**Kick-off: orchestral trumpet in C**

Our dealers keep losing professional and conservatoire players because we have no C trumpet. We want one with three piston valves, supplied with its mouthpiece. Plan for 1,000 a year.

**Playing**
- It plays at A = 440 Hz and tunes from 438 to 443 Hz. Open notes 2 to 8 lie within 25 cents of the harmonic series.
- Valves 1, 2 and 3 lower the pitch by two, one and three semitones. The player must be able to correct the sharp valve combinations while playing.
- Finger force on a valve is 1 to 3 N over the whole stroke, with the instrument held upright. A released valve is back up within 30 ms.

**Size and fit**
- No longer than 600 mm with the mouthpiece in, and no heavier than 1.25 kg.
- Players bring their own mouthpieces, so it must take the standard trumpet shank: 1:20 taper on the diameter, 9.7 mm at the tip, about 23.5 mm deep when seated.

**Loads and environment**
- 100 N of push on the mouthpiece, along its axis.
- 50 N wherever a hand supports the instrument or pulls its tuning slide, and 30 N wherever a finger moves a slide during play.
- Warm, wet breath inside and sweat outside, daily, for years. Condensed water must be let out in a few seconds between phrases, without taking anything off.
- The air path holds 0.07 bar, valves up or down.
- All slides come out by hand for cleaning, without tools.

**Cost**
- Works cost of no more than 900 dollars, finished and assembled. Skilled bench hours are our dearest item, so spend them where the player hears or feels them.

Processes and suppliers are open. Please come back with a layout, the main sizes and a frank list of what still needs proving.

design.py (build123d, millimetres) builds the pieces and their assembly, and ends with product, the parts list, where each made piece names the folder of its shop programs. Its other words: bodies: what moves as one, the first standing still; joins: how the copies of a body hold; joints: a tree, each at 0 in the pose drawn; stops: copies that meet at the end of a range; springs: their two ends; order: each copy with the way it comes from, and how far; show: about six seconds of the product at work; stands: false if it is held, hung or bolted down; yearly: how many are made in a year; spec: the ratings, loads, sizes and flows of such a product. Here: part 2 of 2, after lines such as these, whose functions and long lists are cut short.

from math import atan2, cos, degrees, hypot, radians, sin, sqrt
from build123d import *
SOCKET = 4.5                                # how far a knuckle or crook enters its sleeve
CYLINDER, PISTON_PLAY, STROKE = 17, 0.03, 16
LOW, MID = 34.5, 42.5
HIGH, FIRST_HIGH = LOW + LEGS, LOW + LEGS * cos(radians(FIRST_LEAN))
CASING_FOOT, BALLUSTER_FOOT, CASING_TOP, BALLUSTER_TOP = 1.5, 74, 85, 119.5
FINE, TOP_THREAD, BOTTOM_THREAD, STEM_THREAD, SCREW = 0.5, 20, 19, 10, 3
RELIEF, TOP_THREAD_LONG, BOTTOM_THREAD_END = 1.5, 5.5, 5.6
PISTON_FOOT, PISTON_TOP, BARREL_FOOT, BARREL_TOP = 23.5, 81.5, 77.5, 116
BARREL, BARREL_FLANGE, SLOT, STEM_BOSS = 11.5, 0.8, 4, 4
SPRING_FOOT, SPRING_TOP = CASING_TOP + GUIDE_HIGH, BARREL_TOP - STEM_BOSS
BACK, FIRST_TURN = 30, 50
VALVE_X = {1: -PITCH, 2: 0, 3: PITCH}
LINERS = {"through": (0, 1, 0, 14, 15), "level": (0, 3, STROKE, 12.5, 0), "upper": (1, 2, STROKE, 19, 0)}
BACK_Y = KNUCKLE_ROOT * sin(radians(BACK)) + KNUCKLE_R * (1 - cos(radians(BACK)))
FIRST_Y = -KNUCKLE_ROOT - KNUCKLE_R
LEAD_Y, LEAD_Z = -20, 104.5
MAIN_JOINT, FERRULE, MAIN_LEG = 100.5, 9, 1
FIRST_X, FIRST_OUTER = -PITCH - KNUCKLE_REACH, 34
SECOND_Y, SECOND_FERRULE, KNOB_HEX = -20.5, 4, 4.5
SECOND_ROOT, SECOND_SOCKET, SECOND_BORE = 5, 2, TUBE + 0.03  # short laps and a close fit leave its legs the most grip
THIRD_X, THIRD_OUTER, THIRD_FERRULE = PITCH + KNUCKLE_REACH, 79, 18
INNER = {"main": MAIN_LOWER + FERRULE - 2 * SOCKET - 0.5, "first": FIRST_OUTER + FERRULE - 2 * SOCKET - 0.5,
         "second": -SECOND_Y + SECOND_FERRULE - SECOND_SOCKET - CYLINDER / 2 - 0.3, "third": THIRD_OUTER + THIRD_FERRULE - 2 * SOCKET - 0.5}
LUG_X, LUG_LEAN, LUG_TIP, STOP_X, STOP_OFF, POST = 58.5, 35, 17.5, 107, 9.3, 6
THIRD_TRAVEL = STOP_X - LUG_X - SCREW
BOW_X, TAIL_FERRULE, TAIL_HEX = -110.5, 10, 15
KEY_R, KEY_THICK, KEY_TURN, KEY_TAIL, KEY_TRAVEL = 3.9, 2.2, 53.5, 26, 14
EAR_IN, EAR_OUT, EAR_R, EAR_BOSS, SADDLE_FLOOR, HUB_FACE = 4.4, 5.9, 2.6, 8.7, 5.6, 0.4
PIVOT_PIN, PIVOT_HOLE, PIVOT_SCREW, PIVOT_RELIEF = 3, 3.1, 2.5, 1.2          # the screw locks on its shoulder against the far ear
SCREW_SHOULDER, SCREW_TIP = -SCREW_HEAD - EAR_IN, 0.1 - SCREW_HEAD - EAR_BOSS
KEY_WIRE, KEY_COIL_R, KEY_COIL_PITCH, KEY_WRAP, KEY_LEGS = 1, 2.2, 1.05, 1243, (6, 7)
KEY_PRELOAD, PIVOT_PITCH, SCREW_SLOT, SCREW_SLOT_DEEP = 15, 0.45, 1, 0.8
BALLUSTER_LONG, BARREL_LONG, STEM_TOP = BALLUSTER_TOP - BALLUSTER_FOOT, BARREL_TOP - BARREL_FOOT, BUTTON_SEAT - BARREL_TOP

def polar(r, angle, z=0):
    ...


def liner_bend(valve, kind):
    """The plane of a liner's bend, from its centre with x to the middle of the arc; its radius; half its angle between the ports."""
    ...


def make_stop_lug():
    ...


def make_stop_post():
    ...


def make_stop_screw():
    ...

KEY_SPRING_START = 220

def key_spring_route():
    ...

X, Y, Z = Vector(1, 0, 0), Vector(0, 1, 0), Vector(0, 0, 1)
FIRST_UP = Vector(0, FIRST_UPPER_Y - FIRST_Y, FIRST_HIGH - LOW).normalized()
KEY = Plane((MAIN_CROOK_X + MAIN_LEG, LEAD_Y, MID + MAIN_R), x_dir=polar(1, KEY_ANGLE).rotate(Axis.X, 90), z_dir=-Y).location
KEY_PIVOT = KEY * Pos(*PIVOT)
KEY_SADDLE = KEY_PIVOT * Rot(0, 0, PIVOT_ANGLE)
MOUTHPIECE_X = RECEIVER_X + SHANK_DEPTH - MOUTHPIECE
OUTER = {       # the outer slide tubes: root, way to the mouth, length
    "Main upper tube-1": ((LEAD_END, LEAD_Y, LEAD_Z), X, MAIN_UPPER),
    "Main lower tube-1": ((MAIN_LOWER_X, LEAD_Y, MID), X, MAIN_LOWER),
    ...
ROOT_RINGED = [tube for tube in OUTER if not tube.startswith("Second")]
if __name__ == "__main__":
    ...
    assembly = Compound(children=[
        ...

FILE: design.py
        Pos(LUG_X, BACK_Y, HIGH) * Rot(180 + LUG_LEAN, 0, 0) * make_stop_lug(),  # Stop lug-1
        Pos(STOP_X, BACK_Y, LOW) * make_stop_post(),  # Stop post-1

        Pos(STOP_X, BACK_Y + STOP_OFF, LOW - POST / 2) * make_stop_screw(),  # Stop screw-1
    ])


def made(material, finish, *names):
    return {name: {"folder": name.lower().replace(" ", "_"), "material": material, "finish": finish} for name in names}


def thread(male, d, pitch, z0, z1, y=0):
    return {"male": male, "d": d, "pitch": pitch, "from": [0, y, z0], "to": [0, y, z1]}


def copies(*names):
    """Copy names; a name without a number means its first copy."""
    return [name if name[-1].isdigit() else name + "-1" for name in names]


def chain(*names):
    """Solders each copy to the next."""
    return [[*copies(a, b), "solder"] for a, b in zip(names, names[1:])]


def put(way, travel, *names):
    return {"put": [name if name[0] == "@" else copies(name)[0] for name in names], "from": list(way), "travel": travel}


def group(name, first, *steps):
    return {"group": name, "steps": [{"put": [first] if first[0] == "@" else copies(first)}, *steps]}


def rings(tube):
    """The bead rings on an outer tube."""
    k = list(OUTER).index(tube) + 1
    return [f"Mouth ring-{k}", *[f"Root ring-{k}"] * (tube in ROOT_RINGED)]


def ringed(tube):
    """An outer tube gets its rings before it is mounted; the stop lug is brazed on first, as its heat would melt their solder."""
    (mouth, root), way = rings(tube), OUTER[tube][1]
    lug = [put(Y - Z, 15, "Stop lug")] * (tube == "Third outer tube-2")
    return group(tube.lower(), tube, *lug, put(way, 10, mouth), put(-way, 10, root))


def liners(valve):
    return {kind: f"Level liner-{valve}" if kind == "level" else f"First {kind} liner-1" if valve == 1 else f"{kind.title()} liner-{valve - 1}"
            for kind in LINERS}


def swing_in(valve, kind):
    """A liner goes through both its holes along its own arc."""
    plane = liner_bend(valve, kind)[0]
    return {**put(-plane.x_dir, 20, liners(valve)[kind]), "turn": {"at": plane.origin + X * VALVE_X[valve], "axis": plane.z_dir, "angle": 110}}


def slide(name, axis, travel, **more):
    return {"name": name, "type": "slide", "on": "body", "moves": name, "at": [0, 0, LOW], "axis": list(axis), "range": [0, travel], **more}


NTH = {1: "First", 2: "Second", 3: "Third"}
PIECES = {
    **made("brass C360", "silver", "First casing", "Second casing", "Third casing", "Balluster", "Spacer", "Top cap", "Bottom cap", "Button",
           "Mouthpiece", "Receiver", "Tail ferrule", "Pull knob", "Stop screw"),
    **made("brass C360", "brass", "Spring barrel", "End disc"),
    **made("brass C260", "silver", "Bell", "Bell bow", "Leadpipe", "Main crook"),
    **made("brass C260", "brass", "Rim wire", "Main inner tube", "First inner tube", "Second inner tube", "Third inner tube"),
    **made("brass CC754S", "silver", "Link knuckle", "Back knuckle", "Inlet knuckle", "First upper knuckle", "First lower knuckle", "Valve crook",
           "Second crook", "Nipple", "Front brace", "Rear brace", "Leadpipe brace", "Bell brace", "Tail brace", "Slide brace", "Brace socket", "Finger hook",
           "First ring", "Third ring", "Stop post", "Key saddle", "Key lever"),
    **made("nickel silver", "silver", "Main upper tube", "Main lower tube", "First outer tube", "Second outer tube", "Third outer tube",
           "Ferrule", "Second ferrule", "Third ferrule", "Mouth ring", "Root ring", "Brace rod", "Stop lug"),
    **made("stainless steel 304", "stainless steel", "First piston", "Second piston", "Third piston",
           "Level liner", "Through liner", "Upper liner", "First through liner", "First upper liner"),
    **made("aluminium 6061-T6", "aluminium", "Valve stem"),
    **made("acetal (POM)", "white plastic", "Valve guide"),
    **made("stainless spring steel 301", "stainless steel", "Valve spring", "Key spring"),
    **made("stainless steel 303", "stainless steel", "Key screw"),
    **made("rubber NBR", "black rubber", "Cap pad"),
    **made("felt", "grey felt", "Stem felt"),
    **made("cork", "cork", "Cork"),
    "Pearl": {"bought": "mother-of-pearl inlay 13.5 x 1.5", "material": "shell", "finish": "#e6dad2 plastic", "grams": 0.6},
}
PIECES["Key spring"]["flexible"] = True
PIECES["Bell"]["set"] = True
THREADS = {
    **{f"{nth} casing": [thread(True, BOTTOM_THREAD, FINE, CASING_FOOT, BOTTOM_THREAD_END)] for nth in NTH.values()},
    "Bottom cap": [thread(False, BOTTOM_THREAD, FINE, CASING_FOOT + RELIEF, 5.5)],
    "Balluster": [thread(True, TOP_THREAD, FINE, BALLUSTER_LONG - TOP_THREAD_LONG, BALLUSTER_LONG)],
    "Top cap": [thread(False, TOP_THREAD, FINE, -5, -RELIEF)],
    "Spring barrel": [thread(False, STEM_THREAD, FINE, BARREL_LONG - STEM_BOSS - 1, BARREL_LONG)],
    "Valve stem": [thread(True, STEM_THREAD, FINE, -STEM_BOSS, -RELIEF), thread(False, SCREW, FINE, STEM_TOP - 6.5, STEM_TOP)],
    "Button": [thread(True, SCREW, FINE, -5.5, -RELIEF)],
    "Stop post": [thread(False, SCREW, FINE, -POST / 2, POST / 2, STOP_OFF)],
    "Stop screw": [thread(True, SCREW, FINE, RELIEF, 10.5)],
    "Key screw": [thread(True, PIVOT_SCREW, PIVOT_PITCH, SCREW_TIP, SCREW_SHOULDER - PIVOT_RELIEF)],
    "Key saddle": [thread(False, PIVOT_SCREW, PIVOT_PITCH, -EAR_BOSS, -EAR_IN)],
}
for piece, threads in THREADS.items():
    PIECES[piece]["threads"] = threads

KEY_AXIS, KEY_OUT = -Y, (KEY * Pos(1, 0)).position - KEY.position
SADDLE_OUT = (KEY_PIVOT.position - KEY.position).normalized()
KEY_TIPS = [(KEY_SADDLE * Pos(key_spring_route() @ end + polar(KEY_LEGS[end], KEY_SPRING_START + (KEY_WRAP + 90 if end else -90)))).position for end in (0, 1)]

product = {
    "name": "Trumpet in C", "yearly": 1000, "pieces": PIECES, "stands": False,
    "bodies": {
        "body": copies("Second casing"),
        **{f"valve {i}": copies(f"{nth} piston", *liners(i).values(),
                                *(f"{name}-{i}" for name in ("End disc", "Spring barrel", "Valve stem", "Stem felt", "Button", "Pearl")))
           for i, nth in NTH.items()},
        "main slide": copies("Main crook", "Ferrule-1", "Ferrule-2", "Main inner tube-1", "Main inner tube-2", "Brace socket-1", "Brace socket-2",
                             "Brace rod", "Nipple", "Key saddle", "Key screw", "Key spring"),
        "first slide": copies("Valve crook-1", "First outer tube-2", "Ferrule-3", "First inner tube-1", "First ring", "Pull knob-1",
                              *rings("First outer tube-2")),
        "second slide": copies("Second crook", "Second ferrule-1", "Second ferrule-2", "Second inner tube-1", "Second inner tube-2", "Pull knob-2"),
        "third slide": copies("Valve crook-2", "Third outer tube-2", "Third ferrule-1", "Third inner tube-1", "Third ring", "Stop lug",
                              *rings("Third outer tube-2")),
        "water key": copies("Key lever", "Cork"),
    },
    "joins": [
        # silver-brazed by torch in a jig, before the soft solder near them
        *chain("Bell bow", "Bell"),             # on its stepped lap, then ragged and buffed smooth
        *[join for i, nth in NTH.items() for liner in liners(i).values() for join in chain(f"{nth} piston", liner)],
        *[join for way in ("Spacer-1", "Spacer-2", "Link knuckle-1") for join in chain("First casing", way, "Second casing")],
        *[join for way in ("Spacer-3", "Spacer-4", "Link knuckle-2") for join in chain("Second casing", way, "Third casing")],
        *[join for i, nth in NTH.items() for join in chain(f"{nth} casing", f"Balluster-{i}")],
        *chain("First upper knuckle", "First casing", "First lower knuckle"), *chain("First casing", "Back knuckle-1"),
        *chain("Second outer tube-1", "Second casing", "Second outer tube-2"),
        *chain("Back knuckle-2", "Third casing", "Back knuckle-3"), *chain("Third casing", "Inlet knuckle"),
        *chain("Valve crook-1", "Pull knob-1"), *chain("Second crook", "Pull knob-2"), *chain("Third outer tube-2", "Stop lug"),
        # soft-soldered; the fixed tubes of each slide are lined up by the slide itself
        *[join for i, nth in NTH.items() for join in chain(f"End disc-{i}", f"{nth} piston", f"Spring barrel-{i}")],
        *[join for tube in OUTER for ring in rings(tube) for join in chain(tube, ring)],
        *chain("Inlet knuckle", "Main lower tube", "Slide brace", "Third outer tube-1", "Back knuckle-2"),
        *chain("Back knuckle-3", "Third ferrule-2", "Third inner tube-2"), *chain("First inner tube-2", "Ferrule-4", "First upper knuckle"),
        *chain("First lower knuckle", "First outer tube-1", "Tail brace", "Bell bow"),
        *chain("Back knuckle-1", "Tail ferrule", "Bell bow"), *chain("Bell", "Bell brace", "Balluster-2", "Leadpipe brace", "Leadpipe"),
        *chain("Bell", "Rear brace", "Receiver", "Leadpipe", "Main upper tube", "Front brace", "Bell", "Rim wire"),
        *chain("Main upper tube", "Finger hook"), *chain("Third outer tube-1", "Stop post"),
        *chain("Main inner tube-1", "Ferrule-1", "Main crook", "Ferrule-2", "Main inner tube-2"),
        *chain("Ferrule-1", "Brace socket-1", "Brace rod", "Brace socket-2", "Ferrule-2"), *chain("Nipple", "Main crook", "Key saddle"),
        *chain("First inner tube-1", "Ferrule-3", "Valve crook-1", "First outer tube-2", "First ring"),
        *chain("Second inner tube-1", "Second ferrule-1", "Second crook", "Second ferrule-2", "Second inner tube-2"),
        *chain("Third inner tube-1", "Third ferrule-1", "Valve crook-2", "Third outer tube-2", "Third ring"),
        *[[f"Pearl-{i}", f"Button-{i}", "glue"] for i in NTH], *[[f"Cap pad-{i}", f"Top cap-{i}", "glue"] for i in NTH],
        ["Cork-1", "Key lever-1", "glue"],
        ["Mouthpiece-1", "Receiver-1", "press"],        # a self-holding taper that is seated and pulled out by hand
    ],

    "joints": [
        *[{**slide(f"valve {i}", -Z, STROKE), "at": [x, 0, PISTON_TOP]} for i, x in VALVE_X.items()],
        slide("main slide", X, INNER["main"] - FERRULE + SOCKET - 2, at=[MAIN_JOINT, LEAD_Y, MID], comes_out=True),
        slide("first slide", -X, INNER["first"] - FERRULE + SOCKET - 2, at=[FIRST_X, FIRST_Y, LOW], comes_out=True),
        slide("second slide", -Y, INNER["second"] - SECOND_FERRULE + SECOND_SOCKET - 2, at=[0, SECOND_Y, LOW], comes_out=True),
        slide("third slide", X, THIRD_TRAVEL, at=[THIRD_X, BACK_Y, LOW]),
        {"name": "water key", "type": "hinge", "on": "main slide", "moves": "water key", "at": KEY_PIVOT.position, "axis": KEY_AXIS, "range": [0, KEY_TRAVEL]},
    ],
    "stops": [
        *[{"joint": f"valve {i}", "at": 0, "between": [f"Stem felt-{i}", f"Top cap-{i}"]} for i in NTH],
        *[{"joint": f"valve {i}", "at": STROKE, "between": [f"Button-{i}", f"Cap pad-{i}"]} for i in NTH],
        {"joint": "main slide", "at": 0, "between": copies("Ferrule-1", "Main lower tube")},
        {"joint": "first slide", "at": 0, "between": copies("Ferrule-3", "First outer tube-1")},
        {"joint": "second slide", "at": 0, "between": copies("Second ferrule-1", "Second outer tube-1")},
        {"joint": "third slide", "at": 0, "between": copies("Third ferrule-1", "Third outer tube-1")},
        {"joint": "third slide", "at": THIRD_TRAVEL, "between": copies("Stop lug", "Stop screw")},
        {"joint": "water key", "at": 0, "between": copies("Cork", "Nipple")},
        {"joint": "water key", "at": KEY_TRAVEL, "between": copies("Key lever", "Main crook")},
    ],
    "springs": [
        *[{"copy": f"Valve spring-{i}", "from": ["body", [x, 0, SPRING_FOOT]], "to": [f"valve {i}", [x, 0, SPRING_TOP]]} for i, x in VALVE_X.items()],
        {"copy": "Key spring-1", "from": ["main slide", KEY_TIPS[0]], "to": ["water key", KEY_TIPS[1]]},
    ],
    "order": [
        {"put": copies("Second casing")},
        put(polar(1, 180 - BACK), 20, "Link knuckle-1"), put(-X, 20, "Spacer-1", "Spacer-2"), put(-polar(1, BACK), 30, "First casing"),
        put(polar(1, BACK), 20, "Link knuckle-2"), put(X, 20, "Spacer-3", "Spacer-4"), put(polar(1, -BACK), 30, "Third casing"),
        put(Z, 20, "Balluster-1", "Balluster-2", "Balluster-3"),
        put(polar(1, 180 - BACK), 20, "Back knuckle-1"), put(polar(1, BACK), 20, "Back knuckle-2", "Back knuckle-3"),
        put(polar(1, 180 + FIRST_TURN), 20, "First upper knuckle"),
        put(-Y, 25, "First lower knuckle", "Inlet knuckle", "Second outer tube-1", "Second outer tube-2"),
        put(-Y, 10, *rings("Second outer tube-1"), *rings("Second outer tube-2")),
        *[ringed(tube) for tube in ROOT_RINGED],
        put(-X, 10, "@first outer tube-1"), put(-X, 10, "Ferrule-4", "Tail ferrule"), put(-X, 15, "First inner tube-2"),
        group("lower tubes", "@third outer tube-1", put(Y, 10, "Stop post"), put(-Y, 15, "Slide brace"), put(-Y, 15, "@main lower tube-1")),
        put(X, 15, "@lower tubes"), put(X, 10, "Third ferrule-2"), put(X, 25, "Third inner tube-2"),
        put(Y, 25, "Tail brace"), put(Y, 15, "Bell brace"), put(-Y, 15, "Leadpipe brace"),
        group("bell", "Bell", put(-X, 440, "Rim wire"), put(-X, 15, "Bell bow")),
        {"put": ["@bell"], "path": [[SOCKET - TAIL_FERRULE - 0.3, 0, 0], [0, 80, 0]]},
        group("leadpipe", "Leadpipe", put(-X, 25, "Receiver"), put(X, 15, "@main upper tube-1"), put(Z, 15, "Finger hook"), put(Y, 15, "Front brace", "Rear brace")),
        {"put": ["@leadpipe"], "path": [[0, -6, 0], [0, 0, 60]]},
        group("main slide", "Brace rod", put(-Z, 15, "Brace socket-1"), put(Z, 15, "Brace socket-2"), put(-Z, 15, "Ferrule-1"), put(Z, 15, "Ferrule-2"),
              put(X, 15, "Main crook"), put(-X, 15, "Main inner tube-1", "Main inner tube-2"), put(KEY_OUT, 10, "Nipple"), put(SADDLE_OUT, 15, "Key saddle"),
              put(SADDLE_OUT, 15, "Key spring"), group("water key", "Key lever", put(-KEY_OUT, 10, "Cork")), put(KEY_OUT + SADDLE_OUT, 20, "@water key"),
              put(-Y, 15, "Key screw")),
        group("first slide", "Valve crook-1", put(FIRST_UP.cross(-X), 10, "Pull knob-1"), put(X, 10, "@first outer tube-2"), put(X, 10, "Ferrule-3"),
              put(X, 15, "First inner tube-1"), put(FIRST_UP, 10, "First ring")),
        group("second slide", "Second crook", put(X, 10, "Pull knob-2"), put(Y, 10, "Second ferrule-1", "Second ferrule-2"),
              put(Y, 10, "Second inner tube-1", "Second inner tube-2")),
        group("third slide", "@third outer tube-2", put(X, 10, "Valve crook-2"), put(-X, 10, "Third ferrule-1"),
              put(-X, 25, "Third inner tube-1"), put(Z, 10, "Third ring")),
        *[step for i, nth in NTH.items() for step in (
            group(f"valve {i}", f"{nth} piston", *[swing_in(i, kind) for kind in LINERS], put(-Z, 10, f"End disc-{i}"),
                  put(Z, 10, f"Spring barrel-{i}"), put(X, 20, f"Valve guide-{i}"), put(Z, 35, f"Valve spring-{i}"),
                  put(Z, 10, f"Valve stem-{i}"), put(Z, 30, f"Stem felt-{i}")),
            put(Z, 100, f"@valve {i}"), put(Z, 30, f"Top cap-{i}"), put(Z, 20, f"Cap pad-{i}"), put(Z, 10, f"Button-{i}"), put(Z, 5, f"Pearl-{i}"),
            put(-Z, 10, f"Bottom cap-{i}"))],
        put(X, 80, "@main slide"), put(-X, 40, "@first slide"), put(-Y, 15, "@second slide"), put(X, 90, "@third slide"),
        put(-Z, 15, "Stop screw"), put(-X, 30, "Mouthpiece"),
    ],
    "show": [
        {"move": {"main slide": 12}, "seconds": 0.8},
        {"move": {"valve 1": STROKE, "valve 3": STROKE, "third slide": 30}, "seconds": 0.9},
        {"move": {"valve 3": 0, "valve 2": STROKE, "third slide": 0, "first slide": 12}, "seconds": 0.9},
        {"move": {"valve 2": 0, "first slide": 0}, "seconds": 0.6},
        {"move": {"valve 1": 0}, "seconds": 0.4},
        {"move": {"valve 2": STROKE}, "seconds": 0.4},
        {"move": {"valve 2": 0}, "seconds": 0.4},
        {"move": {"water key": KEY_TRAVEL}, "seconds": 0.6},
        {"move": {"water key": 0, "main slide": 0}, "seconds": 0.8},
    ],
    "spec": {
        "size": [537, None, None], "grams": 1100,
        "loads": [{"on": "Mouthpiece-1", "newtons": 100, "way": X}, {"on": "Finger hook-1", "newtons": 50, "way": -X},
                  {"on": "First ring-1", "newtons": 30, "way": X}, {"on": "Third ring-1", "newtons": 30, "way": -X}],
        "flows": [{"of": "air", "bar": 0.07, "in": [MOUTHPIECE_X + 5, LEAD_Y, LEAD_Z], "out": [FIRST_X - TAIL_FERRULE / 2, BACK_Y, LOW], "bore": 3.5,
                   "open": {f"valve {i}": down for i in NTH}} for down in (0, STROKE)],
    },
}
